Our garden brand needs an entry-level robotic lawn mower with its own charging dock, for owners of small lawns. We will sell it under our name; a contract maker will build it.

1. It mows lawns of up to 300 m² inside a boundary wire, with a 180 mm cut, and leaves the clippings finely chopped on the lawn.
2. The owner sets the cutting height by hand, at least from 20 to 40 mm.
3. It climbs a 15% slope without tipping.
4. It runs on 12 V, draws 42 W at most on average, and mows for 90 minutes on a charge. It must be ready again 24 hours after it set out.
5. It drives into the dock by itself. The dock works with our 18 V, 1 A mains adapter and our boundary wire, and is held down by lawn pegs.
6. It has a prominent stop control and something the owner can take away to disable it. The blade stands still within 2 seconds of a stop or a lift. It must pass EN 50636-2-107.
7. The mower weighs no more than 8.5 kg and can be carried in one hand.
8. Mower and dock ship together in our carton, 650 x 550 x 320 mm inside.
9. It stays outdoors from spring to autumn, in rain, sun and wet clippings.
10. Battery, wheels and blade can be changed with an ordinary screwdriver.
11. We plan 30,000 a year, and aim at a factory cost of 140 euros for mower and dock together.
12. The maker is a plastics moulder with an assembly line. Its moulds may have straight slides, but no collapsing or unscrewing cores, and it has no paint line.

## Design

**What the lawn asks for**

1. **Push.** I allow 7.5 kg. On 15% the weight pulls back with 7.5 × 9.81 × 0.148 = 11 N, and I allow as much again for rolling in grass. That makes 22 N.

2. **Pace.** At 33 rpm a wheel of 92 mm radius covers 0.32 m/s. With a 180 mm cut, 90 minutes sweep 0.32 × 0.18 × 5,400 = about 310 m² without overlap. One charge a day therefore suits 300 m², though real paths overlap and need several days.

**Steering, and keeping the nose down**

3. **Two driven rear wheels and one front caster.** The wheels steer by turning at different speeds. A steered front axle would need a third actuator and linkage, and could not turn on the spot. The caster trails by 17 mm and follows by itself.

4. **A 12 V, 7 Ah lead-acid block.** A lithium pack would be lighter but dearer, and it needs its own protection circuit. The cost aim decides for lead, and I use its weight as ballast. Its centre lies 31 mm ahead of the axle and 183.5 mm above the lawn. Nose up on 15%, that centre moves back by 0.15 × 183.5 = 27.5 mm, so it still presses the nose down, though with only 3.5 mm of lever left.

5. **Brushed gearmotors on the wheel axis.** The climb needs 22 × 0.092 / 2 = 1.0 N m a wheel; each motor gives 2 N m lasting and 4 N m peak. Brushless motors would last longer, but cost more and need dearer drivers.

6. **The wheel sits on the gearbox's own shaft.** A separate axle would add bearings and a coupling. With half the mass on the outermost row of spikes, 37 N acts 33 mm from the gearbox's face. That is 1.2 N m, or 24 MPa in the 8 mm shaft. Plastic straight on the shaft's flat would see over 1,300 N at peak torque, since the lever is under 3 mm. A sintered 19 mm hexagon spreads that load. A lip seal keeps water out of the gearbox.

**A blade that follows the lawn**

7. **One bar blade, driven directly.** Pivoting knives on a disc need less power, but they add pivots that wear and chop clippings less. The hardened steel bar is 177 x 36 x 1.5 mm, and its corners sweep 180 mm. A sweeper turns with it and keeps the deck clear. The motor gives 0.1 N m lasting and 0.29 N m peak.

8. **A hinged deck.** A deck that stays level needs vertical guides or a linkage, with more joints to clog. Mine swings on two 5 mm pins, 196 mm behind the blade's axis, and rests by its weight on a cam with four flats, so it can rise over a bump. At the front of its circle the blade cuts at 45 mm down to about 16 mm. The price is a tilt of nearly 6 degrees at the lowest step.

9. **The hanger stands on the right only,** next to the knob's cam. Two diagonal braces and ribs to the deck's chimney resist the twist.

**Stopping, mostly without software**

10. **One relay feeds the drives.** Its coil runs through a sensor under the removable key and through STOP's rest contact. A drawn key, a press or a broken wire drops it, and the blade's relay with it; only GO pulls it in again. A purely software stop would depend on the controller.

11. **Lifting.** When the nose leaves the ground the caster drops 6 mm, and a Hall sensor loses the magnet on its stem. A second sensor feels a hand in the tail grip. Either drops the blade's relay, whose rest contact brakes the motor through 1 ohm.

12. **A blocked mower** is noticed because a magnet in the caster's wheel stops passing its sensor while the drive encoders still count. A lift by a wheel or the tail's edge, with no hand in the grip, shows only there or in the tilt sensor, through software not yet written. Its stopping time must be worked out, or the tilt sensor must drop the blade's relay itself.

**Rain, wires and the dock**

13. **A box inside the hull.** The main board sits under a gasketed lid. Cables enter through split seals in the box's end walls, so the lid lifts with every plug in place. The loads peak at 12 + 2 × 2.5 + 0.3 = 17.3 A, behind a 20 A fuse. The blade motor and the panel have cable loops for their movement and for service.

14. **Wide contacts.** The mower's strips are 44 mm wide and the dock's leaves 12 mm, so charging bears 16 mm of side error. The dock's guide walls bring the nose in.

15. **Slow charging.** The dock's board limits the current to 0.5 A. This is cheap, but an empty battery needs at least 7 / 0.5 = 14 hours.

**Making 30,000 a year**

- Large shells, wheels and dock: injection moulded, with draft and straight slides only. Colour is in the plastic, as there is no paint line.
- Top cover, trim and buttons: ASA, for the sun. Skirt and dock base: PP, for knocks. Chassis and drive wheels: ABS.
- Deck: PP-GF30. Drive housings: PBT-GF30. Caster fork: PA6-GF30, moulded over its stem.
- Pivot blocks and height cam: acetal, which slides well.
- Blade, hanger, contacts and detent spring: stamped from strip, so each is flat or has plain bends.
- Wheel and blade hubs: sintered stainless steel with flatted bores; the threaded holes are drilled and tapped afterwards.
- Bought: motors, battery, switches, sensors, shaft seals, bushes, magnets and screws.

**Assembly and service**

1. Fit bushes, wire coils and the caster's roll sensor to the chassis, then both drive units.
2. Fit the caster, its clip and the lift sensor.
3. Build the deck with motor and blade hub, hang it, and add cam, detent spring and hanger.
4. Fit charging socket, main board, cables and seals, and close the lid.
5. Screw in the battery tray, strap the battery down, and mount wheels and caps.
6. Fit panel, grilles, key sensor and grip to the cover, add the skirt, and screw this shell to the chassis from below.
7. Fit the height knob, then sweeper and blade, and the key last.
8. Build the dock's head and screw it to the base.

The blade comes off with two screws, and a wheel with its cap and one screw. For the battery, the knob and four shell screws come out.

**Check against the brief**

1. Lawn and cut: 180 mm met; chopping and cover of 300 m² to be tested.
2. Cutting height: met, about 16 to 45 mm in four steps.
3. Slope: torque met, 1.0 of 2 N m; grip on wet grass to be tested; tipping of the whole mower, also as it sets off uphill, to be worked out and tested.
4. Power: I expect 1.9 + 2 × 0.3 + 0.15 = 2.65 A, or 32 W, on a kept lawn. That takes 4 Ah in 90 minutes; to be tested. At a steady 42 W it would take 5.25 Ah, and a lead block may not give that at this rate; battery and tray would then have to grow. Recharging is estimated at 16 to 20 hours, so the 24 hours are to be tested.
5. Docking: adapter, wire and pegs are provided for; self-docking to be tested. The control software is still to be written.
6. Safety: stop control and key met, with a red 44 mm button that stands 6 mm proud and a key that lifts out. Braking is estimated at about a second; this, lifts by a wheel and the standard are to be tested.
7. Mass: not shown yet. The 7.5 kg are my allowance against 8.5 kg, and the parts must be summed. The tail has a grip.
8. Carton: both fit, but with only 8 mm left at each end of the dock; whether the packing protects them there is to be tested. The dock is 634 x 532 mm. With the mower parked on it the pair is no larger in plan, and about 284 mm high.
9. Weather: to be tested. Skirt, chassis, dock base, wheels and lenses need UV-stabilised grades, not specified yet.
10. Service: met, as all these screws have a cross recess.
11. Cost: not costed; quotes are needed before release. Lead battery, brushed motors and slow charging serve it.
12. Maker's limits: met for threads and paint, as none is moulded or painted. Whether straight slides free every undercut must be checked mould by mould.

Weak spots still open: the chassis floor may sag an estimated 0.8 mm under the battery, and the one-sided hanger may let the deck lean by an estimated 0.6 degrees. Both are to be tested, the sag also for creep in summer heat. If they prove too large, the floor needs deeper ribs and the deck thicker braces.

design.py (build123d, millimetres) builds the pieces and their assembly, and ends with product, the parts list, where each made piece names the folder of its shop programs. Its other words: bodies: what moves as one, the first standing still; joins: how the copies of a body hold; joints: a tree, each at 0 in the pose drawn; holds_by: the pair that keeps a setting, or hand, or load; lifted: off the floor for this move; followers: pushed along until they touch; rolls: how it runs on the floor; cables: drawn only; order: each copy with the way it comes from, and how far; show: about six seconds of the product at work; along: threaded on before the wire is fixed; beside: lies by the product; bends: pressed aside as the other moves; in_place: wound, tied or threaded where it sits; yearly: how many are made in a year; spec: the ratings, loads, sizes and flows of such a product; turn: leaves its place by turning; drives: what moves each axis. Part 1 of 3:

FILE: design.py
"""Boundary-wire robotic lawn mower, 180 mm cut, with its dock.

The origin lies on the lawn under the middle of the drive axle; +x points to the tail and +y to the mower's right.
"""
import math
from bisect import bisect
from functools import cache

from build123d import *


WALL = 2.5  # of the large mouldings except the skirt
SEAM_GAP = 0.3
DRAFT = 1

# Thread-forming screws: diameter, pilot hole, clearance hole, boss
BIG, MID, SMALL = (4.2, 3.3, 4.6, 9), (3.5, 2.7, 3.9, 8), (2.9, 2.3, 3.2, 6.5)
SHELL_SCREW, DRIVE_SCREW, MID_SCREW, SMALL_SCREW = 19, 16, 13, 9.5  # lengths

# Top cover. Each row: x, height on the centre line, fall 100 to the side (square and fourth-power part), depth of the shoulders, depth of the panel's valley
DOME = [(-320, 143, 48, 5, 0, 0), (-280, 190, 47, 5, 0, 0), (-230, 224, 39, 4, 0, 5), (-160, 257, 31, 3, 4, 12), (-80, 271, 23, 2, 9, 14),
        (0, 268, 17, 2, 13, 14), (60, 252, 16, 3, 12, 14), (110, 227, 20, 8, 3, 14), (145, 192, 32, 13, 0, 14), (172, 149, 49, 16, 0, 14)]
CROWN, SHOULDERS, VALLEY = None, 4, 5  # the columns of DOME that lower a patch
# Outlines in plan: the right half, from nose to tail
SEAM = [(-316, 0), (-305, 54), (-271, 103), (-211, 141), (-133, 153), (-56, 151), (25, 144), (92, 132), (134, 101), (159, 57), (170, 0)]
COVER_GATE_Y = 152.6  # a small flat on the rim takes the gate
CREASE = [(-308, 0), (-298, 51), (-267, 96), (-215, 124), (-143, 121), (-63, 106), (17, 88), (82, 83), (122, 80), (145, 48), (154, 0)]
CREASE_WIDTH = [3, 3, 3, 4, 6, 7, 9, 8, 5, 4, 4]
HORSESHOE = [(-302, 0), (-293, 44), (-270, 72), (-237, 73), (-201, 67), (-167, 62), (-139, 58), (-117, 49), (-102, 36), (-94, 19), (-92, 0)]
HORSESHOE_WIDTH = 6
KEY_POCKET = [(-306, -21), (-280, -15), (-280, 15), (-306, 21)]
KEY_FLOOR, KEY_SLOPE, KEY_NOTCH = (-292, 0, 166), 40, 13
KEY_RECESS, KEY_RECESS_Z = (11, 24, 2, (KEY_FLOOR[0] - 0.5, 0)), 161.5
KEY_SLOT_X, KEY_SLOT = -281.6, [(2.9, 9), (1.3, 17)]  # the T-slot's rear edge; its stem and its bar
KEY_TONGUE, KEY_TONGUE_Z, KEY_CATCH_Z, KEY_BARB = (1.7, 8), (168.5, 184.5), 172.1, 0.7
KEY_MAGNET, KEY_DRAIN, KEY_SENSOR = (6, 3), (-303, -12), (-300, 7, 149)
REED, REED_FLANGE, REED_PITCH = (6, 23, 6), (8, 3), 14  # a potted reed sensor with a flange
KEY_GATE = (KEY_SLOT_X + KEY_BARB, 0, 190)  # a flat on the key sinks its gate
VENT_INNER, VENT_OUTER = [(14, 90), (60, 85), (104, 85)], [(17, 101), (62, 99), (104, 90)]
VENT_FLOOR, VENT_SLOPE, VENT_BARS, VENT_PITCH = (60, 92, 214), 19, 8, 10
VENT_GATE = (20, 101.4, 232)  # a small flat sinks the gate
GRIP = [(139, -46), (175, -92), (175, 92), (139, 46)]  # the window in the tail
GRIP_BEVEL, GRIP_COLLAR, GRIP_COLLAR_R = 6, 189, 150
GRIP_TUB = [(114, -42), (146, -62), (159, -34), (163, 0), (159, 34), (146, 62), (114, 42)]
GRIP_FLOOR, GRIP_RIBS, GRIP_RIB_PITCH, GRIP_EAR_Z, GRIP_EAR_W = 122, 11, 6, 207, 16
GRIP_SCREWS = [(103, -28), (103, 28)]
GRIP_DRAFT, GRIP_BOARD, GRIP_BOARD_Z, GRIP_PLUG = 1.5, ((36, 40), 3), 186, (8, 0)  # the hand sensor behind the ribs

# Control panel, in its own plane: x runs up the slope, z = 0 is the top of the rim
PANEL_AT, PANEL_SLOPE = (-179, 0, 237), 16
PANEL = Location(PANEL_AT, (0, -PANEL_SLOPE, 0))
BEZEL_L, BEZEL_W, BEZEL_H, BEZEL_RIM, BEZEL_FACE = 140, 80, 4, 10, 2
PANEL_WELL_L, PANEL_WELL_W, PANEL_WELL_Z = 120, 62, -27
STOP_X, STOP_D, STOP_H, GO_X, GO_D, GO_H = 30, 44, 6, -27, 17, 0
LAMPS, LAMP_D = [(-4, -15), (-8, 0), (-4, 15)], 10
PANEL_BOARD, PANEL_BOARD_Z, KEYMAT_Z, KEYMAT_T = ((84, 36), 8), -20, -7.6, 1
PANEL_BOARD_HOLES, PANEL_BOSS = [(-22, -13.5), (-22, 13.5), (1.5, 0)], 5.5
PANEL_SCREWS = [(-52, 0), (8, -26), (8, 26)]
PANEL_PLUGS = {"main": (12, 0), "key": (19.5, -6), "grip": (19.5, 6)}  # under the board
PANEL_OUTLET_X, PANEL_OUTLET, PANEL_DRAIN = 15.5, (17, 26, 3), (-229.4, 0)
GO_PLAY, BUTTON_FLANGE, BUTTON_PIN, STOP_STROKE = 0.4, 1.5, 3.2, 1.8  # STOP's flange lands on ribs in the cover, which spare the board
SNAP_SWITCH, SNAP_H, SNAP_PLUNGER, SNAP_PINS = (5.3, 13.3, 6.5), 8.4, 2.4, 5.08  # STOP's switch is pressed in 0.3 at rest, and opens within 0.7 more
SWITCH_W, SWITCH_BODY, SWITCH_H, SWITCH_BUTTON, SWITCH_TRAVEL, SWITCH_PEGS = 12, 3.5, 4.3, 6.8, 0.3, 9
BOARD = 1.6

# Skirt: the right half, from nose to tail
SKIRT_SHOULDER = [(-325, 0, 126), (-314, 56, 125), (-281, 109, 124), (-219, 149, 126), (-166, 161, 140), (-113, 172, 165), (-60, 190, 187),
                  (-3, 196, 203), (53, 189, 190), (100, 165, 171), (138, 125, 153), (168, 65, 144), (178, 0, 141)]
SKIRT_BELLY = [(-331, 0, 107), (-321, 59, 106), (-288, 114, 105), (-225, 156, 104), (-169, 166, 107), (-114, 184, 114), (-60, 205, 126),
               (0, 212, 133), (59, 209, 128), (108, 186, 118), (149, 136, 109), (179, 70, 104), (188, 0, 103)]
SKIRT_HEM = [(-334, 0, 88), (-324, 60, 88), (-291, 116, 86), (-227, 159, 81), (-171, 169, 74), (-115, 188, 68), (-60, 211, 68),
             (0, 219, 68), (60, 216, 68), (110, 192, 68), (153, 139, 68), (183, 71, 68), (192, 0, 68)]
SKIRT_ON_SEAM = [0, 1, 2, 3, 3.6, 4.3, 5, 5.7, 6.5, 7.3, 8.2, 9.1, 10]  # the place on SEAM above each row
SKIRT_WALL, ARCH_R, ARCH_Y, LEDGE = 2.8, 103, 187, 7
GROOVE_ANGLES, GROOVE_CENTRE, GROOVE_END, GROOVE_W, GROOVE_DEPTH = (14.2, 14.9, 15.6, 16.3), 0, 116, 0.9, 0.4
SLOT_W, SLOT_H, SLOT_Z = 146, 29, 88
POST_LUGS = [(-262, 80), (120, 90)]  # the chassis is screwed through these to the cover
SIDE_LUGS = [(-5, 120)]
LUG_D, LUG_H = 12, 7
LUG_HOLE, POST_HOLE = 6.2, 5.4  # wide, since the skirt shrinks and grows more than cover and chassis

# Drive wheels
AXLE_Z, WHEEL_Y, WHEEL_W, DRUM_R = 92, 153, 51, 76
SPIKES, SPIKE_ROWS, SPIKE_FOOT, SPIKE_TIP = 12, (9, 26, 42), 13, 9
SPOKES, WEB_Z, CAP_SEAT_R = 8, 43, 64
CAP_R, CAP_H = 71, 3.5
CAP_HOOKS, CAP_CATCH, CAP_HOOK_ARC, CAP_BARB = 4, WHEEL_W - WEB_Z + 2, 10, 0.6
WHEEL_SOCKET_Z, WHEEL_WASHER = 24, (5.3, 15, 1.2)

# Drive unit, from the gearbox's face outward
GEAR_Y, GEARBOX_D, GEARBOX_L, CAN_D, CAN_L, ENCODER_L = 162, 42, 45, 36, 52, 12
GEAR_PCD, GEAR_BOSS, GEAR_SHAFT, GEAR_FLAT, GEAR_SHAFT_L, GEAR_FLAT_L = 35, 25, 8, 7, 24, 13
HOUSING_D, HOUSING_BASE, HOUSING_FLANGE_Z, HOUSING_FLANGE, HOUSING_SPIGOT = 50, 4.5, -6, (78, 56, 3.5), 8
HOUSING_HOLES = [(x, y) for x in (-31, 31) for y in (-16, 16)]
SEAL_D, SEAL_W, SEAL_Z = 22, 7, 3.7
HUB_Z, HUB_L, HUB_HEX, HUB_THREAD = 11.5, 20, 19, 5
HUB_BORE_L, HUB_PLAY = GEAR_SHAFT_L - HUB_Z, 0.06  # both sintered hubs seat on the end of their shaft

# Chassis
CHIN = [(-322, 0), (-311, 52), (-283, 100), (-222, 141), (-168, 153), (-114, 171), (-60, 195), (0, 203), (60, 200), (106, 178), (145, 131), (173, 67), (181, 0)]
CHIN_Z, FLOOR_Z = 5, 62
CHIN_PANEL_W, CHIN_PANEL_Z, CHIN_PANEL_DEPTH = 160, 45, 0.7
RIM_GUIDES, RIM_GUIDE_H = (1.6, 3, 4, 10, 11.3), 7  # places along SKIRT_HEM
FLOOR = [(-360, 15), (-307, 15), (-228, 56), (-180, FLOOR_Z), (220, FLOOR_Z)]
WELL_R, WELL_Y, WELL_END = 104, 146, 180
DECK_ROOM_R, DECK_ROOM_Z, CASTER_ROOM_R, CASTER_ROOM_Z, FORK_ROOM_R, FORK_ROOM_Z = 101, 67, 53, 72, 15, 84
COLLAR_AT, COLLAR, COLLAR_Z = (-111, 10.5), (104, 88, 14), 95
DRAINS, DRAIN_D = [(-313, 18), (30, 120), (140, 12)], 4
CROSS_RIB_X, CROSS_RIB_Z = 49, 86  # ahead of the gear motors and behind them, under their cables
GLIDER, GLIDER_RIBS = [(112, FLOOR_Z + 1), (150, 47), (183, FLOOR_Z + 1)], (-48, -24, 0, 24, 48)  # the gliding surface under the tail
BOX_AT, BOX, BOX_Z = (-126, -90), (164, 88), 122
LID_POST, LID_POST_X = 5, 45  # the posts stand this far outside the box: one at each end, two on each side
LID_SCREWS = [*((side * (BOX[0] / 2 + LID_POST), 0) for side in (-1, 1)), *((x, side * (BOX[1] / 2 + LID_POST)) for x in (-LID_POST_X, LID_POST_X) for side in (-1, 1))]
LID, LID_T, LID_DRIP, GASKET_T, GASKET_W, GASKET_GAP = (196, 116, 30), 3, 5, 3, 7, 2
BOX_WALL, CABLE_Z, THICK_CABLE, THIN_CABLE = 2, 116, 4.5, 3
BOX_SEALS = [(side * (BOX[0] - BOX_WALL) / 2, y) for side in (-1, 1) for y in (-21, 21)]  # in notches of the end walls
BOX_NOTCH, BOX_SEAL, SEAL_GROOVES = 24, (5.5, 29), [(6.8, THICK_CABLE), (-0.5, THIN_CABLE), (-6.5, THIN_CABLE)]
BUZZER_AT, MEMBRANE_D = (-66, 18), 12
MAIN_BOARD, MAIN_BOARD_Z = ((150, 76), 3), 80
MAIN_BOARD_HOLES = [(x, y) for x in (-70, 70) for y in (-33, 33)]
PLUGS = {"battery": (44, 0), "blade": (30.5, -12.5), "left drive": (48, -15), "right drive": (48, 15),  # on the main board
         "panel": (-48, 15), "lift": (-54, -2), "left coil": (-44, -13), "right coil": (-54, -13), "charge": (-34, 0)}
COIL_AT, COIL_D, COIL_L, COIL_Z = (-238, 112), 12, 18, 59

# Battery: the usual 12 V 7 Ah lead-acid block, 151 x 65 x 94, with 4.8 mm tabs. It stands ahead of the axle and keeps the nose down on a 15% slope
BATTERY, BATTERY_X, BATTERY_PLAY = (65, 151, 94), -31, 1
TRAY_Z, TRAY_H, TRAY_SINK, TRAY_SHELF, TRAY_GUSSET_Y = 134, 32, 3.5, (50, 124, 6, (22, 0)), 57
TRAY_SCREWS = [(-CROSS_RIB_X, -24), (-CROSS_RIB_X, 55), (30, -36), (30, 36)]
BATTERY_Z = TRAY_Z + WALL
STRAP_W, STRAP_T, FUSE_AT = 20, 1.5, (18, 30)

# Charging socket behind the nose slot
SOCKET_FACE, SOCKET_R, SOCKET_BACK, SOCKET_THROAT = -334.5, 178, -303, (116, 16)
CONTACT_Y, CONTACT_T, CONTACT_SCREW_X = 29, 0.8, -289

# Caster
CASTER_X, CASTER_D, CASTER_W, CASTER_TRAIL, CASTER_DROP = -250, 60, 26, 17, 6
STEM_D, STEM_Z, AXLE_D, AXLE_PLAY = 8, (67, 130), 6, 0.25
STEM_CLIP, AXLE_CLIP = (7, 14, 0.9), (5, 11, 0.7)  # DIN 6799: groove, outside, thickness
BUSH_D, BUSH_L, BUSH_FLANGE, TOWER_Z = 10, 10, 15, 114
FORK_GAP, FORK_W, FORK_CROWN_Z = 28, 42, 69
SENSOR_BOARD, SENSOR_Z, SENSOR_POST_Y, SENSOR_PLUG, ROLL_PLUG = ((22, 64), 3), 134, 26, (0, -14), (0, 14)
SENSOR_HOLES = [(0, -SENSOR_POST_Y), (0, SENSOR_POST_Y)]
ROLL_MAGNET, ROLL_MAGNET_AT, ROLL_SENSOR = (10, 15), Rot(0, 0, 90) * Pos(19, 0), (-220, 0, 81.5)  # they tell whether the caster rolls
ROLL_LIP, ROLL_LIP_T = 1, 1.1  # the rim of the magnet's pocket, staked hot over its end

# Cutting deck, drawn at its highest setting
BLADE_X, BLADE_D, BLADE_W, BLADE_T, CUT_HIGH = -96, 180, 36, 1.5, 45
BLADE_EDGE, BLADE_BEVEL, BLADE_SCREW_R, BLADE_PILOT = 40, 25, 13, 11
PAN_R, PAN_LIP_Z, PAN_Z, SEAT_Z, SEAT_T, CUP_Z = 96, 41.5, 53, 68, 3, 100
MOTOR_D, MOTOR_L, MOTOR_BOSS, MOTOR_HOLES, MOTOR_SHAFT, MOTOR_FLAT, MOTOR_SHAFT_L = 44, 70, 20, 29, 8, 7, 21
CHIMNEY_AT, CHIMNEY, CHIMNEY_DRAIN = (COLLAR_AT[0] + 1.5 - BLADE_X, COLLAR_AT[1]), (95, 83, 12), (-52, -10)  # it stands in the chassis' collar at every height
CLEANER_D, CLEANER_T = 48, 2.5
BLADE_HUB_D, BLADE_HUB_T, BLADE_HUB_BOSS, BLADE_HUB_H, BLADE_PAD, BLADE_PILOT_H, HUB_SCREW_HOLE = 40, 3.5, 16, 14, (36, 14), 1.3, 4.5
PIVOT_X, PIVOT_Z, PIVOT_D, PIVOT_L, ARM_Y, ARM_W, BLOCK_W, BLOCK_SCREW = 100, 51, 5, 24, 100, 16, 12, 15
BRACE_T, BRACE_END = 3.4, 10  # the deck's braces meet its arms so far ahead of the pins
BLOCK_FLOOR = 2.4  # closes the pin's hole, so that the pin cannot walk out
BLOCK_Y = ARM_Y + ARM_W / 2 + 0.5 + BLOCK_W / 2
HANGER_X, HANGER_Y, HANGER_FOOT_Z, HANGER_T, HANGER_W, HANGER_SCREWS = -130, 46, 72, 1.5, 36, [(-10, -9), (10, -9)]
HANGER_TOP, HANGER_REACH, HANGER_FOOT = 76, 40, 15

# Height setting: the knob stands out of the right flank
KNOB_X, KNOB_Z, KNOB_Y, KNOB_D, KNOB_H, KNOB_STEM, SHROUD_Y = -138, 146, 177, 30, 15, 14, (153, 176)
CAM_STEPS = (34, 26, 17, 9)
CAM_Y, CAM_W, CAM_JOURNAL, CAM_JOURNAL_L, CAM_SQUARE = 72, 12, 14, 6, 16
SPINDLE_Y, SPIGOT_D, SPIGOT_FLAT, SPIGOT_L = 160, 9, 7.5, 12  # the spindle ends inside the skirt, which lifts off past it
LEAF_W, LEAF_T, LEAF_SCREW, LEAF_PIN, LEAF_TIP, LEAF_PRESS = 12, 0.8, 44, 11, 12, 0.8

# Dock, in its own frame: +x points out of its mouth
DOCK = Location((-477, 453, 0), (0, 0, -87))
DOCK_OUTLINE = [(-326, 0), (-306, 82), (-259, 145), (-190, 194), (-100, 229), (0, 251), (100, 263), (182, 266), (238, 258), (267, 233), (285, 188), (300, 110), (308, 0)]
DOCK_Z, DOCK_EDGE, DOCK_RAMP, DOCK_NOTCH = 9, 3.5, 18, (287, 82)
DOCK_CENTRE = -40
DOCK_OUTER = [(0, 270, 216), (60, 267, 213), (95, 262, 208), (130, 252, 199)]  # height and half axes of the guide walls
DOCK_INNER = [(0, 218, 181), (66, 223, 185), (130, 240, 193)]
DOCK_PROFILE = [(-34, 0), (-42, 75), (-56, 119), (-194, 116), (-231, 53), (-360, 53)]
DOCK_LEDGE, DOCK_LEDGE_Z, DOCK_STEP, DOCK_STEP_Z = [(-46, 196), (-50, 128), (-205, 110), (-205, 140), (-120, 186)], 30, (172, 160), 18
DOCK_LIP_W, DOCK_LIP_Z, DOCK_CROSS = 176, 83, [(6, 40, 100), (20, 52, 73)]  # width, from and to
DOCK_SLOT_PITCH, DOCK_SLOT_W = 18, 9
DOCK_SLOTS = [(-92, 158), (-92, 158), (-92, 156), (-92, 152), (-88, 146), (-48, 74), (-6, 78)]  # from the middle outward
DOCK_RIBS = [((95, 101), (127, 141), 6), ((102, 160), (100, 193), 6), ((122, 208), (101, 246), 3)]  # ends, rows
DOCK_RIB_PITCH, DOCK_PEG, DOCK_PEG_D, DOCK_PEG_RIBS = 29, (230, 218), 36, 6

# The dock's head. Outlines of its cover: the right half, from back to front
HEAD_FOOT = [(-305, 0), (-300, 44), (-284, 85), (-266, 101), (-240, 93), (-219, 72), (-215, 52), (-220, 26), (-222, 0)]
HEAD_BROW = [(-298, 0), (-294, 42), (-280, 80), (-266, 94), (-244, 87), (-228, 68), (-227, 50), (-232, 26), (-235, 0)]
HEAD_STEP = [(-293, 0), (-289, 40), (-277, 76), (-266, 88), (-249, 81), (-236, 65), (-235, 49), (-240, 26), (-243, 0)]
HEAD_AT, HEAD_SLOPE, HEAD_SHOULDER_Z, HEAD_STEP_DEPTH = (-281, 0, 113.5), 6, 103, 0.6  # its top slopes through the place of the lamp
LENS_SEAT = Location(HEAD_AT, (0, -HEAD_SLOPE, 0)) * Pos(0, 0, -HEAD_STEP_DEPTH)
HEAD_LENS, HEAD_LENS_H = (12, 18, 4), 3
HEAD_SEAT, HEAD_FLOOR, HEAD_RIM, HEAD_INSET, HEAD_WINDOW = DOCK_PROFILE[-1][1], 54, 93, 3.2, (16, 18, 67.5)  # the housing under the cover
HEAD_POST, HEAD_POST_Z, HEAD_SCREW, HEAD_DRAIN = (-250, 76), 97, (-274, 66), (-232, 52)
DOCK_BOARD, DOCK_BOARD_AT, DOCK_BOARD_HOLES = ((36, 84), 3), (-274.5, 0, 61.5), [(-12, -16), (-12, 16), (12, 0)]
PRONG_X, PRONG_L, PRONG_W, PRONG_TIP, PRONG_BEND, PRONG_R, PRONG_BACK = -250, 47, 12, 8.5, 35, 2, 10  # the sprung contacts
PRONG_PRESS, PRONG_PIN, PRONG_HOLE = 2, 2.4, 2.8  # the mower's strips push them down so far, with 4 N each


# ---------------------------------------------------------------- curves and lofts

UP = Vector(0, 0, 1)
ON_FLOOR = (Align.CENTER, Align.CENTER, Align.MIN)
HANGING = (Align.CENTER, Align.CENTER, Align.MAX)


def tan(degrees):
    return math.tan(math.radians(degrees))


def both_sides(places):
    return [(x, side * y) for x, y in places for side in (-1, 1)]


def curve(xs, values):
    """The cubic spline through the values, as a function of x."""
    steps = [b - a for a, b in zip(xs, xs[1:])]
    rates = [(b - a) / h for a, b, h in zip(values, values[1:], steps)]
    bends = [0] * len(xs)
    for _ in range(30):
        for i in range(1, len(steps)):
            bends[i] = (6 * (rates[i] - rates[i - 1]) - steps[i - 1] * bends[i - 1] - steps[i] * bends[i + 1]) / (2 * (steps[i - 1] + steps[i]))

    def value(x):
        i = min(max(bisect(xs, x) - 1, 0), len(steps) - 1)
        a, b = x - xs[i], xs[i + 1] - x
        return values[i] + rates[i] * a - a * b * (bends[i] * (steps[i] + b) + bends[i + 1] * (steps[i] + a)) / (6 * steps[i])
    return value


def stations(count):
    return [i / 3 for i in range(3 * count - 2)]


def half_ring(rows, at=None):
    """Points on the smooth, symmetric loop through the rows: three to a row, or at the given places."""
    flipped = [(x, -y, *z) for x, y, *z in rows]
    loop = flipped[:0:-1] + list(rows) + flipped[-2::-1]
    columns = [curve(range(1 - len(rows), 2 * len(rows) - 1), column) for column in zip(*loop)]
    return [Vector(*(column(t) for column in columns)) for t in at or stations(len(rows))]


def along(points):
    """The direction of a half ring at each point."""
    return [Vector(0, 1, 0), *((b - a).normalized() for a, b in zip(points, points[2:])), Vector(0, -1, 0)]


def inset(points, by, drop=0):
    widths = by if isinstance(by, list) else [by] * len(points)
    return [p + way.cross(UP).normalized() * width - UP * drop for p, way, width in zip(points, along(points), widths)]


def level(points, z):
    return [Vector(p.X, p.Y, z) for p in points]


def mixed(a, b, share):
    return [p + (q - p) * share for p, q in zip(a, b)]


def sunk(bands, depth):
    """Bands of half rings, listed from the outside upward, moved into the wall by depth."""
    rings = [bands[0][0], *(r for band in bands for r in band[1:])]
    moved = []
    for k, points in enumerate(rings):
        row = []
        for i, way in enumerate(along(points)):
            normals = [(b[i] - a[i]).cross(way).normalized() for a, b in zip(rings[max(k - 1, 0):k + 1], rings[max(k, 1):k + 2])]
            row.append(points[i] - (normals[0] + normals[-1]) * (depth / (1 + normals[0].dot(normals[-1]))))
        moved.append(row)
    starts = [sum(len(band) - 1 for band in bands[:k]) for k in range(len(bands))]
    return [moved[start:start + len(band)] for start, band in zip(starts, bands)]


def ring(points):
    """The closed wire of a half ring and its mirror image."""
    right = [Vector(p.X, p.Y if 0 < i < len(points) - 1 else 0, p.Z) for i, p in enumerate(points)]
    left = [Vector(p.X, -p.Y, p.Z) for p in right[::-1]]
    return Wire([Edge.make_spline(half, [Vector(0, half[1].Y, 0), Vector(0, -half[-2].Y, 0)], parameters=list(range(len(half))), scale=False) for half in (right, left)])


def hull(*parts):
    """A solid skinned over half rings. A band of rings is one smooth face, a single ring is joined straight to its neighbours; the first and the last are flat."""
    bands = []
    for part in parts:
        band = [part] if isinstance(part[0], Vector) else part
        if bands and bands[-1][-1] is not band[0]:
            bands.append([bands[-1][-1], band[0]])
        bands.append(band)
    faces = [face for band in bands if len(band) > 1 for face in Shell.make_loft([ring(r) for r in band], len(band) == 2).faces()]
    return Solid(Shell([Face(ring(bands[0][0])), *faces, Face(ring(bands[-1][-1]))]))


def outline(corners, radius, grow=0):
    """A polygon with round corners, grown by so much."""
    wire = Wire.make_polygon(corners)
    wire = wire.fillet_2d(radius, wire.vertices())
    return wire.offset_2d(grow) if grow else wire


def punched(corners):
    """A flat outline from corners with their radii."""
    wire = Wire.make_polygon([(x, y) for x, y, _ in corners])
    for x, y, radius in corners:
        wire = wire.fillet_2d(radius, [v for v in wire.vertices() if abs(v.X - x) + abs(v.Y - y) < 1e-6])
    return Face(wire)


def mirrored(half):
    return [*((x, -y, r) for x, y, r in half), *half[::-1]]


def mirrored_across(half):
    return [*half, *((-x, y, r) for x, y, r in half[::-1])]


def oblong(length, width, radius, at=(0, 0), grow=0):
    return outline([(at[0] + x * (length / 2 + grow), at[1] + y * (width / 2 + grow)) for x, y in ((-1, -1), (1, -1), (1, 1), (-1, 1))], radius + grow)


def drafted(wire, z0, z1, draft=DRAFT):
    """The outline at z0, drawn to z1 and narrowing on the way; a negative draft widens."""
    if draft < 0:
        return drafted(wire.offset_2d(abs(z1 - z0) * tan(-draft)), z1, z0, -draft)
    face = Face(wire)
    solid = Solid.extrude_taper(face, face.normal_at() * abs(z1 - z0), draft)
    return Pos(0, 0, z0) * (solid if solid.center().Z * (z1 - z0) > 0 else solid.mirror(Plane.XY))


def rib(length, width, z0, z1, at=(0, 0), draft=DRAFT):
    """A rib of that size at its root z0, which narrows toward z1."""
    less = abs(z1 - z0) * tan(draft)
    way = math.copysign(1, z1 - z0)
    plane = Plane((at[0] - length / 2, at[1] + way * width / 2, z0), x_dir=(1, 0, 0), z_dir=(0, -way, 0))
    return Solid.make_wedge(length, abs(z1 - z0), width, less, less, length - less, width - less, plane)


def peg(d, z0, z1, at=(0, 0), draft=DRAFT):
    """A round boss or core pin: d across at its free end z1, and wider toward its root z0."""
    length = abs(z1 - z0)
    plane = Plane((*at, z0), x_dir=(1, 0, 0), z_dir=(0, 0, z1 - z0))
    return Solid.make_cone(d / 2 + length * tan(draft), d / 2, length, plane) if draft else Solid.make_cylinder(d / 2, length, plane)


def pilot(screw, z0, z1, at):
    """The cored hole for a thread-forming screw, at its size 5 in from the mouth z0."""
    return peg(screw[1] - 2 * (abs(z1 - z0) - 5) * tan(0.5), z0, z1, at, 0.5)


def ribbed(wire, z0, z1, ribs, turn=0):
    """A hole from its mouth z0 to z1, with draft, whose crush ribs stand straight on the outline."""
    depth, size = abs(z1 - z0), wire.bounding_box().diagonal
    core = drafted(wire.offset_2d(0.05 + depth * tan(0.6)), z0, z1, 0.6)
    slots = [Rot(0, 0, turn + k * 360 / ribs) * block(1, size, -0.5, 0.5, min(z0, z1) + 0.8 * (z0 < z1), max(z0, z1) - 0.8 * (z0 > z1)) for k in range(ribs)]
    straight = Solid.extrude(Face(Pos(0, 0, z0) * wire), (0, 0, z1 - z0))
    return core.cut(*Compound(slots).cut(straight).solids())


def block(x0, x1, y0, y1, z0, z1):
    return Solid.make_box(x1 - x0, y1 - y0, z1 - z0, Plane((x0, y0, z0)))


def above(plane, height=0):
    """All that lies more than height above a plane."""
    return plane * block(-500, 500, -500, 500, height, 500)


def side_profile(points, half_width=400):
    """A closed outline in x and z, drawn right across."""
    return Solid.extrude(Face(Wire.make_polygon([(x, -half_width, z) for x, z in points])), (0, 2 * half_width, 0))


def hexagon(across):
    """With a flat toward +x."""
    return Wire.make_polygon([Vector(across, 0).rotate(Axis.Z, 30 + 60 * k) / math.sqrt(3) for k in range(6)])


def flatted(d, across):
    """The section of a shaft with one flat, toward +x."""
    return Face(Wire.make_circle(d / 2)).intersect(Pos(across - d / 2 - 10, 0) * Face.make_rect(20, 20)).faces()[0]


def reed_screws(x, y, _):
    return [(x, y + side * REED_PITCH / 2) for side in (-1, 1)]


def common(a, b):
    return Compound(a.intersect(b).solids())


# ---------------------------------------------------------------- top cover

DOME_COLUMNS = [curve([row[0] for row in DOME], column) for column in zip(*DOME)]


def dome_z(x, y, patch=CROWN):
    top, square, fourth = (column(x) for column in DOME_COLUMNS[1:4])
    return top - square * (y / 100) ** 2 - fourth * (y / 100) ** 4 - (max(DOME_COLUMNS[patch](x), 0) if patch else 0)


def on_dome(points, patch=CROWN):
    return [Vector(p.X, p.Y, dome_z(p.X, p.Y, patch)) for p in points]


def panel_ring(grow, z):
    """The bezel's oval, with a point in line with each of the horseshoe's."""
    r, reach = BEZEL_W / 2 + grow, (BEZEL_L - BEZEL_W) / 2
    points = []
    for turn in map(curve(range(11), [0, 24, 48, 76, 105, 135, 160, 185, 208, 230, 250]), stations(len(HORSESHOE))):
        angle = math.radians(min(turn, 90) + max(turn - 160, 0))
        points.append(Vector(-r * math.cos(angle) + reach * (min(max(turn - 90, 0), 70) / 35 - 1), r * math.sin(angle), z))
    return [(PANEL * Pos(p)).position for p in points]


@cache
def cover_bands():
    """The cover's outside, from the seam up: shoulders, step, crown, horseshoe, valley and the bezel's seat."""
    seam, crease, shoe = half_ring(SEAM), half_ring(CREASE), half_ring(HORSESHOE)
    foot = inset(crease, [-curve(range(len(CREASE)), CREASE_WIDTH)(t) for t in stations(len(CREASE))])
    floor, seat = inset(shoe, HORSESHOE_WIDTH), panel_ring(1, -BEZEL_H)
    shoulders = [on_dome(mixed(seam, foot, k / 4), SHOULDERS) for k in range(5)]
    crown = [on_dome(mixed(crease, shoe, k / 8)) for k in range(9)]
    misfit = [p - q for p, q in zip(seat, on_dome(seat, VALLEY))]
    valley = [[p + m * (k / 4) ** 2 for p, m in zip(on_dome(mixed(floor, seat, k / 4), VALLEY), misfit)] for k in range(5)]
    return [shoulders, [shoulders[-1], crown[0]], crown, [crown[-1], valley[0]], valley, [valley[-1], panel_ring(-14, -BEZEL_H)]]


@cache
def under_cover(depth):
    """All that lies more than depth under the cover's outside."""
    bands = sunk(cover_bands(), depth)
    return hull(level(inset(bands[0][0], 1), 100), *bands)


def key_pocket(grow=0):
    floor = Location(KEY_FLOOR, (0, -KEY_SLOPE, 0))
    return common(drafted(outline(KEY_POCKET, 5, grow), 200, 140, 1.5), above(floor, -grow))


def key_recess(grow=0):
    """Its level floor brings the key's magnet near the reed sensor, and drains forward."""
    return drafted(oblong(*KEY_RECESS, grow), KEY_RECESS_Z - grow, KEY_CATCH_Z + 2, -1.5)


def vent_pocket(grow=0):
    def leaf(z, out):
        inner, outer = ([Vector(x + out * (k - 1), y + way * out, z) for k, (x, y) in enumerate(edge)] for edge, way in ((VENT_INNER, -1), (VENT_OUTER, 1)))
        return Wire([Edge.make_three_point_arc(*inner), Edge.make_line(inner[2], outer[2]), Edge.make_three_point_arc(*outer[::-1]), Edge.make_line(outer[0], inner[0])])
    return common(Solid.make_loft([leaf(185, grow), leaf(265, grow + 80 * tan(DRAFT))], True), above(Location(VENT_FLOOR, (0, VENT_SLOPE, 0)), -grow))


def panel_well(grow=0):
    well = oblong(PANEL_WELL_L - 8, PANEL_WELL_W, 27, (PANEL_AT[0] + 3, 0), grow + 1)
    return common(drafted(well, 270, 180), above(PANEL, PANEL_WELL_Z - grow))


def cover_pockets(grow=0):
    vent = vent_pocket(min(grow, 2))
    return [key_pocket(min(grow, 2)), key_recess(min(grow, 2)), vent, vent.mirror(Plane.XZ), panel_well(grow)]


def grip_window(grow=0):
    return drafted(outline(GRIP, 8, grow - 1.2), 140, 215, -3)


def grip_bevel(grow=0):
    """The window's sides are bevelled; its top edge drops straight into a collar."""
    (x0, y0), (x1, y1) = GRIP[3], GRIP[2]
    edge = [(x0 + 4, 0), (x0 + 3, y0 / 2), (x0 + 3, y0 - 2), *((x0 + (x1 - x0) * k, y0 + (y1 - y0) * k) for k in (0.15, 0.35, 0.55, 0.75)), (x1, y0), (x1 + 3, 0)]
    low = half_ring(edge)
    high = inset(low, [-(0.3 + 2 * GRIP_BEVEL * min(p.Y / y0, 1) ** 4 + grow) for p in low])
    return hull(level(inset(low, 1), 110), inset(on_dome(low), -grow, 4.5), inset(on_dome(high), 0, -4.5), level(inset(high, -1), 230))


def ledge_z(x, y):
    """The height of the skirt's ledge beside a place."""
    seat = sunk(cover_bands(), WALL + SEAM_GAP)[0][0]
    fine = [a + (b - a) * (k / 10) for a, b in zip(seat, seat[1:]) for k in range(10)]
    return min(fine, key=lambda p: math.hypot(p.X - x, p.Y - abs(y))).Z


def lug_top(x, y):
    return round(ledge_z(x, y) + 2)


def panel_outlet(grow=0):
    """The plugs hang in it; its collar keeps the well's water off their cables."""
    x, _, z = (PANEL * Pos(PANEL_OUTLET_X, 0, PANEL_WELL_Z)).position
    return drafted(oblong(*PANEL_OUTLET, (x, 0), grow), z - 8, z + 8, DRAFT if grow else -DRAFT)


def cover_holes():
    """Holes through the floors of the pockets."""
    screws = [(PANEL * Pos(x, y, PANEL_WELL_Z - WALL / 2)).position for x, y in PANEL_SCREWS]
    slot = [rib(length, width, KEY_CATCH_Z + 4, KEY_CATCH_Z - 4, (KEY_SLOT_X - length / 2, 0), 0) for length, width in KEY_SLOT]
    return [*(peg(SMALL[2] + 0.8, p.Z + 3, p.Z - 3, (p.X, p.Y)) for p in screws), panel_outlet(), *slot,
            peg(3.4, 198, 188, PANEL_DRAIN), peg(2.5, KEY_FLOOR[2], KEY_FLOOR[2] - 15, KEY_DRAIN),
            *(drafted(oblong(50, 5, 2, (VENT_FLOOR[0] - 8, side * VENT_FLOOR[1])), 232, 200, 1) for side in (-1, 1))]


def stop_rests():
    """Three ribs in the well take the blow of a hand on STOP's flange."""
    level_z, inner = -BEZEL_H - BUTTON_FLANGE - STOP_STROKE, STOP_D / 2 - 1
    middle, rear = ((PANEL * Pos(x, 0, level_z)).position for x in (STOP_X, STOP_X + inner))
    ribs = [rib(2.8, 12, middle.Z - 30, middle.Z + 2, at, 0.6) for at in both_sides([(middle.X, inner + 6)])] + [rib(10.6, 2.8, rear.Z - 30, rear.Z + 4, (rear.X + 5, 0), 0.6)]
    return [common(rest, PANEL * block(-99, 99, -99, 99, PANEL_WELL_Z - 1, level_z)) for rest in ribs]


def make_top_cover():
    outer = cover_bands()
    inner = sunk(outer, WALL)
    lugs = both_sides(POST_LUGS + SIDE_LUGS)
    collar = Location((GRIP[0][0], 0, GRIP_COLLAR - GRIP_COLLAR_R * math.sqrt(2)), (0, 135, 0)) * peg(2 * GRIP_COLLAR_R, -400, 400, draft=0)
    with BuildPart() as cover:
        add(hull(*[band[::-1] for band in inner[::-1]], *outer))
        inside = [*cover_pockets(WALL), grip_window(2).cut(collar).cut(block(0, 200, -100, 100, 100, 166))]
        inside += [peg(BIG[3], 260, lug_top(x, y), (x, y), 0.6) for x, y in lugs]  # screw bosses
        inside += [peg(MID[3], 260, GRIP_EAR_Z, at, 0.6) for at in GRIP_SCREWS]
        add([common(feature, under_cover(WALL / 2)) for feature in inside])
        add([peg(SMALL[3], KEY_RECESS_Z + 1, KEY_SENSOR[2], at) for at in reed_screws(*KEY_SENSOR)])
        add([*cover_pockets(), grip_window(), block(-200, 0, COVER_GATE_Y, 200, 100, 250)], mode=Mode.SUBTRACT)
        add(grip_bevel(), mode=Mode.SUBTRACT)
        add([*stop_rests(), common(panel_outlet(2.2), PANEL * block(-99, 99, -99, 99, PANEL_WELL_Z - 1, PANEL_WELL_Z + 2.5))])
        add(cover_holes(), mode=Mode.SUBTRACT)
        add([pilot(SMALL, KEY_SENSOR[2], KEY_SENSOR[2] + 7.3, at) for at in reed_screws(*KEY_SENSOR)], mode=Mode.SUBTRACT)
        add([pilot(BIG, lug_top(x, y), dome_z(x, y, SHOULDERS) - 2 * WALL, (x, y)) for x, y in lugs], mode=Mode.SUBTRACT)
        add([pilot(MID, GRIP_EAR_Z, dome_z(*at) - 2 * WALL, at) for at in GRIP_SCREWS], mode=Mode.SUBTRACT)
    return cover.part


# ---------------------------------------------------------------- skirt

@cache
def seam_ring(depth):
    """The cover's rim at that depth in its wall, with a point above each of the skirt's."""
    rim = sunk(cover_bands(), depth)[0][0]
    places = map(curve(range(len(SKIRT_ON_SEAM)), SKIRT_ON_SEAM), stations(len(SKIRT_ON_SEAM)))
    return half_ring([tuple(p) for p in rim], [3 * t for t in places])


@cache
def skirt_body(depth):
    """The skirt as a solid, less a skin of that depth; it runs on past the hem, and inward as a wide ledge."""
    hem, belly, shoulder = half_ring(SKIRT_HEM), half_ring(SKIRT_BELLY), half_ring(SKIRT_SHOULDER)
    edge, seat = inset(seam_ring(0), -SEAM_GAP, SEAM_GAP), inset(seam_ring(WALL + SEAM_GAP), -SEAM_GAP, SEAM_GAP + depth)
    top = [p + (q - p).normalized() * 6 for p, q in zip(edge, shoulder)] if depth else edge
    wall, bevel = sunk([[mixed(belly, hem, 1.25), belly, shoulder], [shoulder, top]], depth)
    ledge = inset(seat, 36 + depth)
    return common(hull(level(inset(wall[0], -1), 40 - depth), wall, bevel, seat, ledge, level(inset(ledge, 4), 120 if not depth else 240)),
                  drafted(oblong(800, 2 * (ARCH_Y - depth) + 2, 10), 20, 250, 0.6))


def under_hem(rise=0):
    hem = [(x, z + rise) for x, _, z in SKIRT_HEM[1:6]]
    line = Edge.make_spline([(x, -400, z) for x, z in hem], [(1, 0, 0), (1, 0, 0)])
    corners = [(hem[-1][0], -400, hem[-1][1]), (400, -400, hem[-1][1]), (400, -400, -60), (-500, -400, -60), (-500, -400, hem[0][1]), (hem[0][0], -400, hem[0][1])]
    return Solid.extrude(Face(Wire([line, *Wire.make_polygon(corners, close=False).edges()])), (0, 800, 0))


def arch(radius, y0, y1):
    """A wheel's room: round over the axle, with legs that spread for draft."""
    spread = radius + AXLE_Z * tan(3)
    legs = Wire.make_polygon([(radius, y0, AXLE_Z), (spread, y0, 0), (-spread, y0, 0), (-radius, y0, AXLE_Z)], close=False)
    top = Edge.make_three_point_arc((-radius, y0, AXLE_Z), (0, y0, AXLE_Z + radius), (radius, y0, AXLE_Z))
    return Solid.extrude(Face(Wire([top, *legs.edges()])), (0, y1 - y0, 0))


def nose_slot(grow=0):
    return Location((0, 0, SLOT_Z), (0, 90, 0)) * Solid.extrude(Face(Pos(0, 0, -420) * oblong(SLOT_H, SLOT_W, SLOT_H / 2 - 0.5, grow=grow)), (0, 0, 420 + SOCKET_BACK - 8))


def skirt_openings(grow=0):
    return [under_hem(grow), arch(ARCH_R + grow, 160, 300), arch(ARCH_R + grow, -300, -160), nose_slot(SEAM_GAP + grow)]


def knob_side(d, y0, y1, draft=DRAFT):
    return Location((KNOB_X, 0, KNOB_Z), (-90, 0, 0)) * peg(d, y0, y1, draft=draft)


def knob_hole():
    return knob_side(KNOB_STEM + 2.5, SHROUD_Y[1] + 4, SHROUD_Y[0] + 2, 0.6)


def make_skirt():
    rim = inset(seam_ring(WALL), LEDGE - WALL)
    lugs = both_sides(POST_LUGS + SIDE_LUGS)
    tabs = []
    for x, y in lugs:
        root = min(rim, key=lambda p: math.hypot(p.X - x, p.Y - abs(y)))
        way = along(rim)[rim.index(root)]
        tabs.append(Location((x, y, 0), (0, 0, math.copysign(math.degrees(math.atan2(way.X, -way.Y)), y))) * block(0, 60, -LUG_D / 2 + 1, LUG_D / 2 - 1, 90, 260))
    grooves = [Location((GROOVE_CENTRE, 0, 0), (0, 0, side * angle)) * block(150, 200, -GROOVE_W / 2, GROOVE_W / 2, GROOVE_END, 170) for angle in GROOVE_ANGLES for side in (-1, 1)]
    with BuildPart() as skirt:
        add(skirt_body(0))
        add(knob_side(KNOB_D + 5, *SHROUD_Y).cut(knob_side(KNOB_D + 1.5, SHROUD_Y[1] + 1, SHROUD_Y[0] - 2, 0.5)))  # shroud round the knob
        add(skirt_body(SKIRT_WALL), mode=Mode.SUBTRACT)
        add(hull(level(rim, 100), level(rim, 250)).cut(*tabs), mode=Mode.SUBTRACT)
        add(skirt_openings(), mode=Mode.SUBTRACT)
        add(Compound(grooves).cut(under_skin()), mode=Mode.SUBTRACT)
        add([peg(LUG_D, lug_top(x, y), lug_top(x, y) - LUG_H, (x, y), 0) for x, y in lugs])
        add([peg(LUG_HOLE if at in both_sides(POST_LUGS) else POST_HOLE, 260, 100, at, 0) for at in lugs], mode=Mode.SUBTRACT)
        add(knob_hole(), mode=Mode.SUBTRACT)
    return skirt.part


def under_skin():
    """All that lies deeper in the skirt than its grooves."""
    belly, shoulder = half_ring(SKIRT_BELLY), half_ring(SKIRT_SHOULDER)
    wall, bevel = sunk([[mixed(belly, half_ring(SKIRT_HEM), 1.25), belly, shoulder], [shoulder, mixed(shoulder, inset(seam_ring(0), -SEAM_GAP, SEAM_GAP), 1.1)]], GROOVE_DEPTH)
    return hull(level(wall[0], 40), wall, bevel, level(bevel[-1], 250))


# ---------------------------------------------------------------- what the cover carries

def make_safety_key():
    """Its magnet closes the drives' circuit. A fingernail in the notch draws it out, over the ramp of its barb."""
    notch, (x, _), (thick, wide), (tip, root) = (KEY_POCKET[0][0], 0), KEY_RECESS[3], KEY_TONGUE, KEY_TONGUE_Z
    back, barb = KEY_SLOT_X - 0.15, KEY_SLOT_X + KEY_BARB
    with BuildPart() as key:
        add(common(key_pocket(-SEAM_GAP), under_cover(-0.4)))
        add(peg(KEY_NOTCH, 140, 200, notch, 0.6), mode=Mode.SUBTRACT)
        add(above(Location(KEY_GATE, (0, 90 + DRAFT, 0))), mode=Mode.SUBTRACT)
        room = drafted(outline(KEY_POCKET, 5, -2.9), 140, 200, 0.6).cut(peg(KEY_NOTCH + 4.5, 200, 140, notch, 0.6))
        add(common(room, under_cover(1.6)), mode=Mode.SUBTRACT)
        add(common(peg(KEY_MAGNET[0] + 3, 200, KEY_RECESS_Z, (x, 0), 0.6).fuse(rib(5, 3, 200, KEY_RECESS_Z + 0.5, (x - 4, 0), 0.6)), under_cover(0.6)))
        add([peg(KEY_MAGNET[0] + 0.1, KEY_RECESS_Z, KEY_RECESS_Z + KEY_MAGNET[1] + 0.2, (x, 0), 0), common(peg(KEY_MAGNET[0] - 1.5, KEY_RECESS_Z, 190, (x, 0), 0.6), under_cover(1.6))], mode=Mode.SUBTRACT)
        add(rib(6, wide + 3, tip, root, (back, 0), 0.6), mode=Mode.SUBTRACT)
        tongue = side_profile([(back - thick - 0.3, root + 0.5), (back - thick + 0.1, tip), (back - 0.5, tip), (barb, KEY_CATCH_Z - 1.2), (barb, KEY_CATCH_Z - 0.8), (back, KEY_CATCH_Z + 0.05), (back, root + 0.5)])
        add(common(tongue, rib(20, wide + 0.2, root + 1, tip, (back, 0), 0.6)))
    return key.part


def make_vent_grille_right():
    x0 = VENT_OUTER[0][0] + VENT_PITCH - 1
    floor = Location(VENT_FLOOR, (0, VENT_SLOPE, 0))
    with BuildPart() as grille:
        add(common(vent_pocket(-0.15), under_cover(-0.5)))
        cells = common(vent_pocket(-1.6), above(floor, 1.6))
        bars = [Location((x0 + k * VENT_PITCH, VENT_FLOOR[1], 0), (0, 0, -20)) * rib(2.3, 50, 195, 260, draft=0.55) for k in range(VENT_BARS)]
        add(cells.cut(*bars), mode=Mode.SUBTRACT)
        add([*vent_drains(), above(Location(VENT_GATE, (-90 - DRAFT, 0, 0)))], mode=Mode.SUBTRACT)
    return grille.part


def vent_drains():
    return [peg(2.5, 240, 200, (VENT_OUTER[0][0] + (k + 1.6) * VENT_PITCH, VENT_FLOOR[1]), 0.5) for k in range(VENT_BARS - 3)]


def make_vent_grille_left():
    with BuildPart() as grille:
        add(make_vent_grille_right())
        mirror(about=Plane.XZ, mode=Mode.REPLACE)
    return grille.part


def grip_room(grow=0):
    return drafted(outline(GRIP_TUB, 9, grow), 230, GRIP_FLOOR - grow, GRIP_DRAFT)


def grip_wall(z):
    """The x of the face that the fingers touch."""
    return GRIP_TUB[0][0] + (230 - z) * tan(GRIP_DRAFT)


def grip_limit(depth=0):
    """The tub's rim follows the cover, and drops under the skirt's ledge behind."""
    rim = side_profile([(60, 60), (60, 260), (135 - depth, 260), (137 - depth, 163 - depth), (143 - depth, 146 - depth), (200, 146 - depth), (200, 60)])
    return common(under_cover(WALL + 0.6 + depth), rim)


def over_ears():
    return [rib(40, GRIP_EAR_W + 1.5, 260, GRIP_EAR_Z - 2.2, (GRIP_TUB[0][0] - 19.4, y), 0.6) for _, y in GRIP_SCREWS]


def make_grip_tub():
    x = GRIP_TUB[0][0]
    with BuildPart() as tub:
        add(grip_room(2))
        add([drafted(oblong(18, GRIP_EAR_W, 3, (sx + 3.6, sy)), GRIP_EAR_Z - WALL, GRIP_EAR_Z) for sx, sy in GRIP_SCREWS])
        slope = side_profile([(x - 14, GRIP_EAR_Z), (x - 14, GRIP_EAR_Z - 4), (x + 1, GRIP_EAR_Z - 28), (x + 1, GRIP_EAR_Z)])
        add([common(slope, rib(32, 2.4, GRIP_EAR_Z - 1, GRIP_EAR_Z - 30, (x, sy + side * 5.6), 0.6)) for _, sy in GRIP_SCREWS for side in (-1, 1)])  # gussets
        add([common(room, rib(2, 100, GRIP_EAR_Z - 1, 230, (x - 1.4, 0), 0.6)) for room in over_ears()])
        add(grip_room(), mode=Mode.SUBTRACT)
        for k in range(GRIP_RIBS):  # ribs for the fingers
            add(Location((grip_wall(GRIP_FLOOR - 1), (k - GRIP_RIBS // 2) * GRIP_RIB_PITCH, GRIP_FLOOR - 1), (0, -GRIP_DRAFT, 0)) * peg(1.6, 0, 100, draft=0.3))
        add(grip_limit(), mode=Mode.INTERSECT)
        add([peg(MID[2], GRIP_EAR_Z + 1, GRIP_EAR_Z - 4, at, 0) for at in GRIP_SCREWS], mode=Mode.SUBTRACT)
        add(peg(6, GRIP_FLOOR + 1, GRIP_FLOOR - 3, (x + 25, 0)), mode=Mode.SUBTRACT)  # drain
    return tub.part

def make_panel_bezel():
    face = -BEZEL_FACE
    with BuildPart() as bezel:
        with BuildSketch(Plane.XY.offset(-BEZEL_H)):
            SlotOverall(BEZEL_L, BEZEL_W)
        extrude(amount=BEZEL_H, taper=6)
        fillet(bezel.edges().group_by(Axis.Z)[-1], 2.5)
        with BuildSketch():
            SlotOverall(BEZEL_L - 2 * BEZEL_RIM + 6, BEZEL_W - 2 * BEZEL_RIM + 6)
        extrude(amount=face, taper=55, mode=Mode.SUBTRACT)
        add([peg(PANEL_BOSS, -BEZEL_H, PANEL_BOARD_Z + BOARD, at) for at in PANEL_BOARD_HOLES])
        add([peg(SMALL[3] - 0.5, -BEZEL_H, PANEL_WELL_Z, at) for at in PANEL_SCREWS])
        add([peg(SMALL[1], PANEL_BOARD_Z + BOARD, -BEZEL_H, at, 0.5) for at in PANEL_BOARD_HOLES], mode=Mode.SUBTRACT)
        add([peg(SMALL[1], PANEL_WELL_Z, -BEZEL_H - 4, at, 0.5) for at in PANEL_SCREWS], mode=Mode.SUBTRACT)
        with Locations((STOP_X, 0)):
            Hole(STOP_D / 2 + 0.3)
        with Locations((GO_X, 0)):
            Hole(GO_D / 2 + 0.3)
        with Locations(*LAMPS):
            Hole(LAMP_D / 2)
    return bezel.part


def button(d, top, round_edge, play, switch_h):
    """A hollow cap with a flange under the bezel, and a pin that stands on its switch."""
    switch, flange = PANEL_BOARD_Z + BOARD + switch_h, -BEZEL_H - play
    with BuildPart() as cap:
        with BuildSketch(Plane.XY.offset(flange)):
            Circle(d / 2)
        extrude(amount=top - flange, taper=DRAFT)
        fillet(cap.edges().group_by(Axis.Z)[-1], round_edge)
        with Locations((0, 0, flange)):
            Cylinder(d / 2 + 1.5, BUTTON_FLANGE, align=HANGING)
        add(peg(d - 4.4, flange - 2, top - 2), mode=Mode.SUBTRACT)
        add(peg(BUTTON_PIN, top - 1, switch))
    return cap.part


def make_stop_button():
    return button(STOP_D, STOP_H, 2.5, 0, SNAP_H)


def make_go_button():
    return button(GO_D, GO_H, 1, GO_PLAY, SWITCH_H)


def make_keymat():
    """A translucent hood that sheds rain. It is stretched over the board's edge, the bezel's bosses and the buttons' pins, and helps STOP back up."""
    (length, width), radius = PANEL_BOARD
    grips = [*(((x, 0), BUTTON_PIN - 0.3) for x in (STOP_X, GO_X)), *((at, PANEL_BOSS - 0.1) for at in PANEL_BOARD_HOLES)]
    with BuildPart() as mat:
        add(drafted(oblong(length, width, radius, grow=1.3), PANEL_BOARD_Z - 2, KEYMAT_Z))
        add(drafted(oblong(length, width, radius, grow=-0.2), PANEL_BOARD_Z - 2, KEYMAT_Z - KEYMAT_T), mode=Mode.SUBTRACT)
        add([peg(d + 2.4, KEYMAT_Z, KEYMAT_Z + 1.5, at, 3) for at, d in grips])
        add([peg(d, KEYMAT_Z + 1.5, KEYMAT_Z - KEYMAT_T, at, 0) for at, d in grips], mode=Mode.SUBTRACT)
    return mat.part


def make_lamp_lens():
    with BuildPart() as lens:
        Cylinder(LAMP_D / 2 - 0.11, BEZEL_H - BEZEL_FACE + 0.3, align=ON_FLOOR)
        chamfer(lens.edges().group_by(Axis.Z)[-1], 0.3)
        Cylinder(LAMP_D / 2 + 0.8, 1, align=HANGING)
    return lens.part


def circuit_board(size, radius, holes):
    with BuildPart() as board:
        with BuildSketch():
            RectangleRounded(*size, radius)
            for hole in holes:
                with Locations(hole):
                    Circle(SMALL[2] / 2, mode=Mode.SUBTRACT)
        extrude(amount=BOARD)
    return board.part


def make_panel_board():
    with BuildPart() as board:
        add(circuit_board(*PANEL_BOARD, PANEL_BOARD_HOLES))
        with Locations((GO_X, 0)), GridLocations(SWITCH_PEGS, 0, 2, 1):
            Hole(0.9)
        with Locations((STOP_X, 0)), GridLocations(0, SNAP_PINS, 1, 3):
            Hole(0.6)
    return board.part


def make_main_board():
    return circuit_board(*MAIN_BOARD, MAIN_BOARD_HOLES)


def make_lift_sensor_board():
    return circuit_board(*SENSOR_BOARD, SENSOR_HOLES)


def make_grip_sensor_board():
    return circuit_board(*GRIP_BOARD, [])


PRONG_PINS = both_sides([(PRONG_X - PRONG_BACK - PRONG_R - CONTACT_T / 2 - DOCK_BOARD_AT[0], CONTACT_Y)])


def make_dock_board():
    with BuildPart() as board:
        add(circuit_board(*DOCK_BOARD, DOCK_BOARD_HOLES))
        with Locations(*PRONG_PINS):
            Hole(PRONG_HOLE / 2)
    return board.part


# ---------------------------------------------------------------- chassis

def tub_wall(depth):
    rim = inset(half_ring(SKIRT_HEM), 0.8 + depth * 1.05)
    foot = level(inset(half_ring(CHIN), depth * 1.05), CHIN_Z)
    top = mixed(foot, rim, 1.06)
    return hull(foot, top, level(inset(top, -2), 260))


@cache
def tub(depth):
    """The chassis' tub as a solid, less a skin of that depth; it runs on upward past its rim."""
    floor = side_profile([*((x, z + depth * (1.1 if z < FLOOR_Z else 1)) for x, z in FLOOR), (FLOOR[-1][0], 300), (FLOOR[0][0], 300)], ARCH_Y - 0.8 - depth)
    return common(tub_wall(depth), floor)


def rim_guides():
    """Ribs that stand up inside the skirt's hem, and line it up with the rim."""
    guides = []
    for station in RIM_GUIDES:
        before, p, after = half_ring(SKIRT_HEM, [station - 0.05, station, station + 0.05])
        inward, back = (after - before).cross(UP).normalized(), SKIRT_WALL + 0.5
        profile = side_profile([(0, 10), (0, p.Z - 1), (back, p.Z - 1), (back, p.Z), (back + 2.5, p.Z + RIM_GUIDE_H), (back + 7, p.Z + RIM_GUIDE_H), (back + 10, 10)])
        guide = Plane((p.X, p.Y), x_dir=inward, z_dir=UP) * common(profile, rib(60, 1.4 + 2 * (p.Z + RIM_GUIDE_H) * tan(0.55), 0, p.Z + RIM_GUIDE_H, draft=0.55))
        guides += [guide, guide.mirror(Plane.XZ)]
    return guides


def wheel_wells(grow=0, end=300):
    well = arch(WELL_R + grow, 100, end).cut(above(Location((0, WELL_Y - grow, AXLE_Z), (89, 0, 0))))
    return [well, well.mirror(Plane.XZ)]


def chassis_rooms(grow=0):
    """What is hollowed out from below: the rooms of deck and caster."""
    caster = oblong(2 * CASTER_ROOM_R + 70, 2 * CASTER_ROOM_R, CASTER_ROOM_R - 1, (CASTER_X + 35, 0), grow)
    return [peg(2 * (DECK_ROOM_R + grow), 0, DECK_ROOM_Z + grow, (BLADE_X, 0), 2), drafted(caster, CASTER_ROOM_Z + grow, 0, -1.5),
            peg(2 * (FORK_ROOM_R + grow), 60, FORK_ROOM_Z + grow, (CASTER_X, 0), 2)]


def shell_posts():
    return [(x, y, lug_top(x, y) - LUG_H) for x, y in both_sides(POST_LUGS)]


def screw_posts():
    """Posts that take a screw from above: place, height and screw."""
    return [*((BOX_AT[0] + x, BOX_AT[1] + y, BOX_Z + GASKET_GAP, MID) for x, y in LID_SCREWS), *((x, y, TRAY_Z - TRAY_SINK, MID) for x, y in TRAY_SCREWS),
            *((CASTER_X, y, SENSOR_Z, SMALL) for y in (-SENSOR_POST_Y, SENSOR_POST_Y)), (KNOB_X - LEAF_SCREW, LEAF_Y, LEAF_Z, MID)]


LID_WEBS = [Location((BOX_AT[0] + x, BOX_AT[1] + y), (0, 0, math.copysign(90, y) if y else 90 - math.copysign(90, x))) * Pos(-2.6, 0) for x, y in LID_SCREWS]  # from the box's wall to the lid's posts


def post_cores(grow=0):
    return [*(peg(10 + 2 * grow, 0, z - WALL + grow, (x, y), 0.7) for x, y, z in shell_posts()), *(peg(5.5 + 2 * grow, 0, z - 16 + grow, (x, y), 0.7) for x, y, z, _ in screw_posts()),
            *(place * rib(7.2 + 2 * grow, 7.8 + 2 * grow, 0, BOX_Z - 14.4 + grow, draft=0.7) for place in LID_WEBS),
            *(peg(COIL_D - 1 + 2 * grow, 0, COIL_Z - WALL + grow, at, 0.7) for at in both_sides([COIL_AT]))]


def drive_places():
    """The gearbox faces, left and right; z points outward."""
    return [Location((0, side * GEAR_Y, AXLE_Z), (-90 * side, 0, 0)) for side in (-1, 1)]


def drive_bore(grow=0):
    return peg(HOUSING_D - 0.3 + 2 * grow, HOUSING_FLANGE_Z + 1, WELL_Y - GEAR_Y - WALL - 2, draft=1.4)


def drive_pilots():
    return [peg(BIG[1], HOUSING_FLANGE_Z + 1, WELL_Y - GEAR_Y - WALL - 2, at, 0.5) for at in HOUSING_HOLES]


def cross_ribs():
    """They carry the battery's posts from one wheel's well to the other. The end wall of the electronics box is part of the front one."""
    box = drafted(oblong(*BOX, 7, BOX_AT, -BOX_WALL / 2), BOX_Z, 30, 0)
    return [rib(WALL, 2 * WELL_Y - WALL, FLOOR_Z, CROSS_RIB_Z, (side * CROSS_RIB_X, 0), 0.6).cut(box) for side in (-1, 1)]


def deck_opening(grow=0):
    return drafted(oblong(*COLLAR, COLLAR_AT, grow), 40, COLLAR_Z + 10, 0.7)


LEAF_Y, LEAF_Z = CAM_Y + CAM_W + CAM_SQUARE - LEAF_W / 2, KNOB_Z + CAM_SQUARE / 2 - LEAF_PRESS  # at the collar's outer end, so that the hanger passes it
CRADLE_Y = (CAM_Y - 1.6, CAM_Y + CAM_W + CAM_SQUARE + 1.3)
CONTACT_Z = SLOT_Z - CONTACT_T / 2
PIVOT_SCREWS = both_sides([(PIVOT_X + x, BLOCK_Y) for x in (-BLOCK_SCREW, BLOCK_SCREW)])
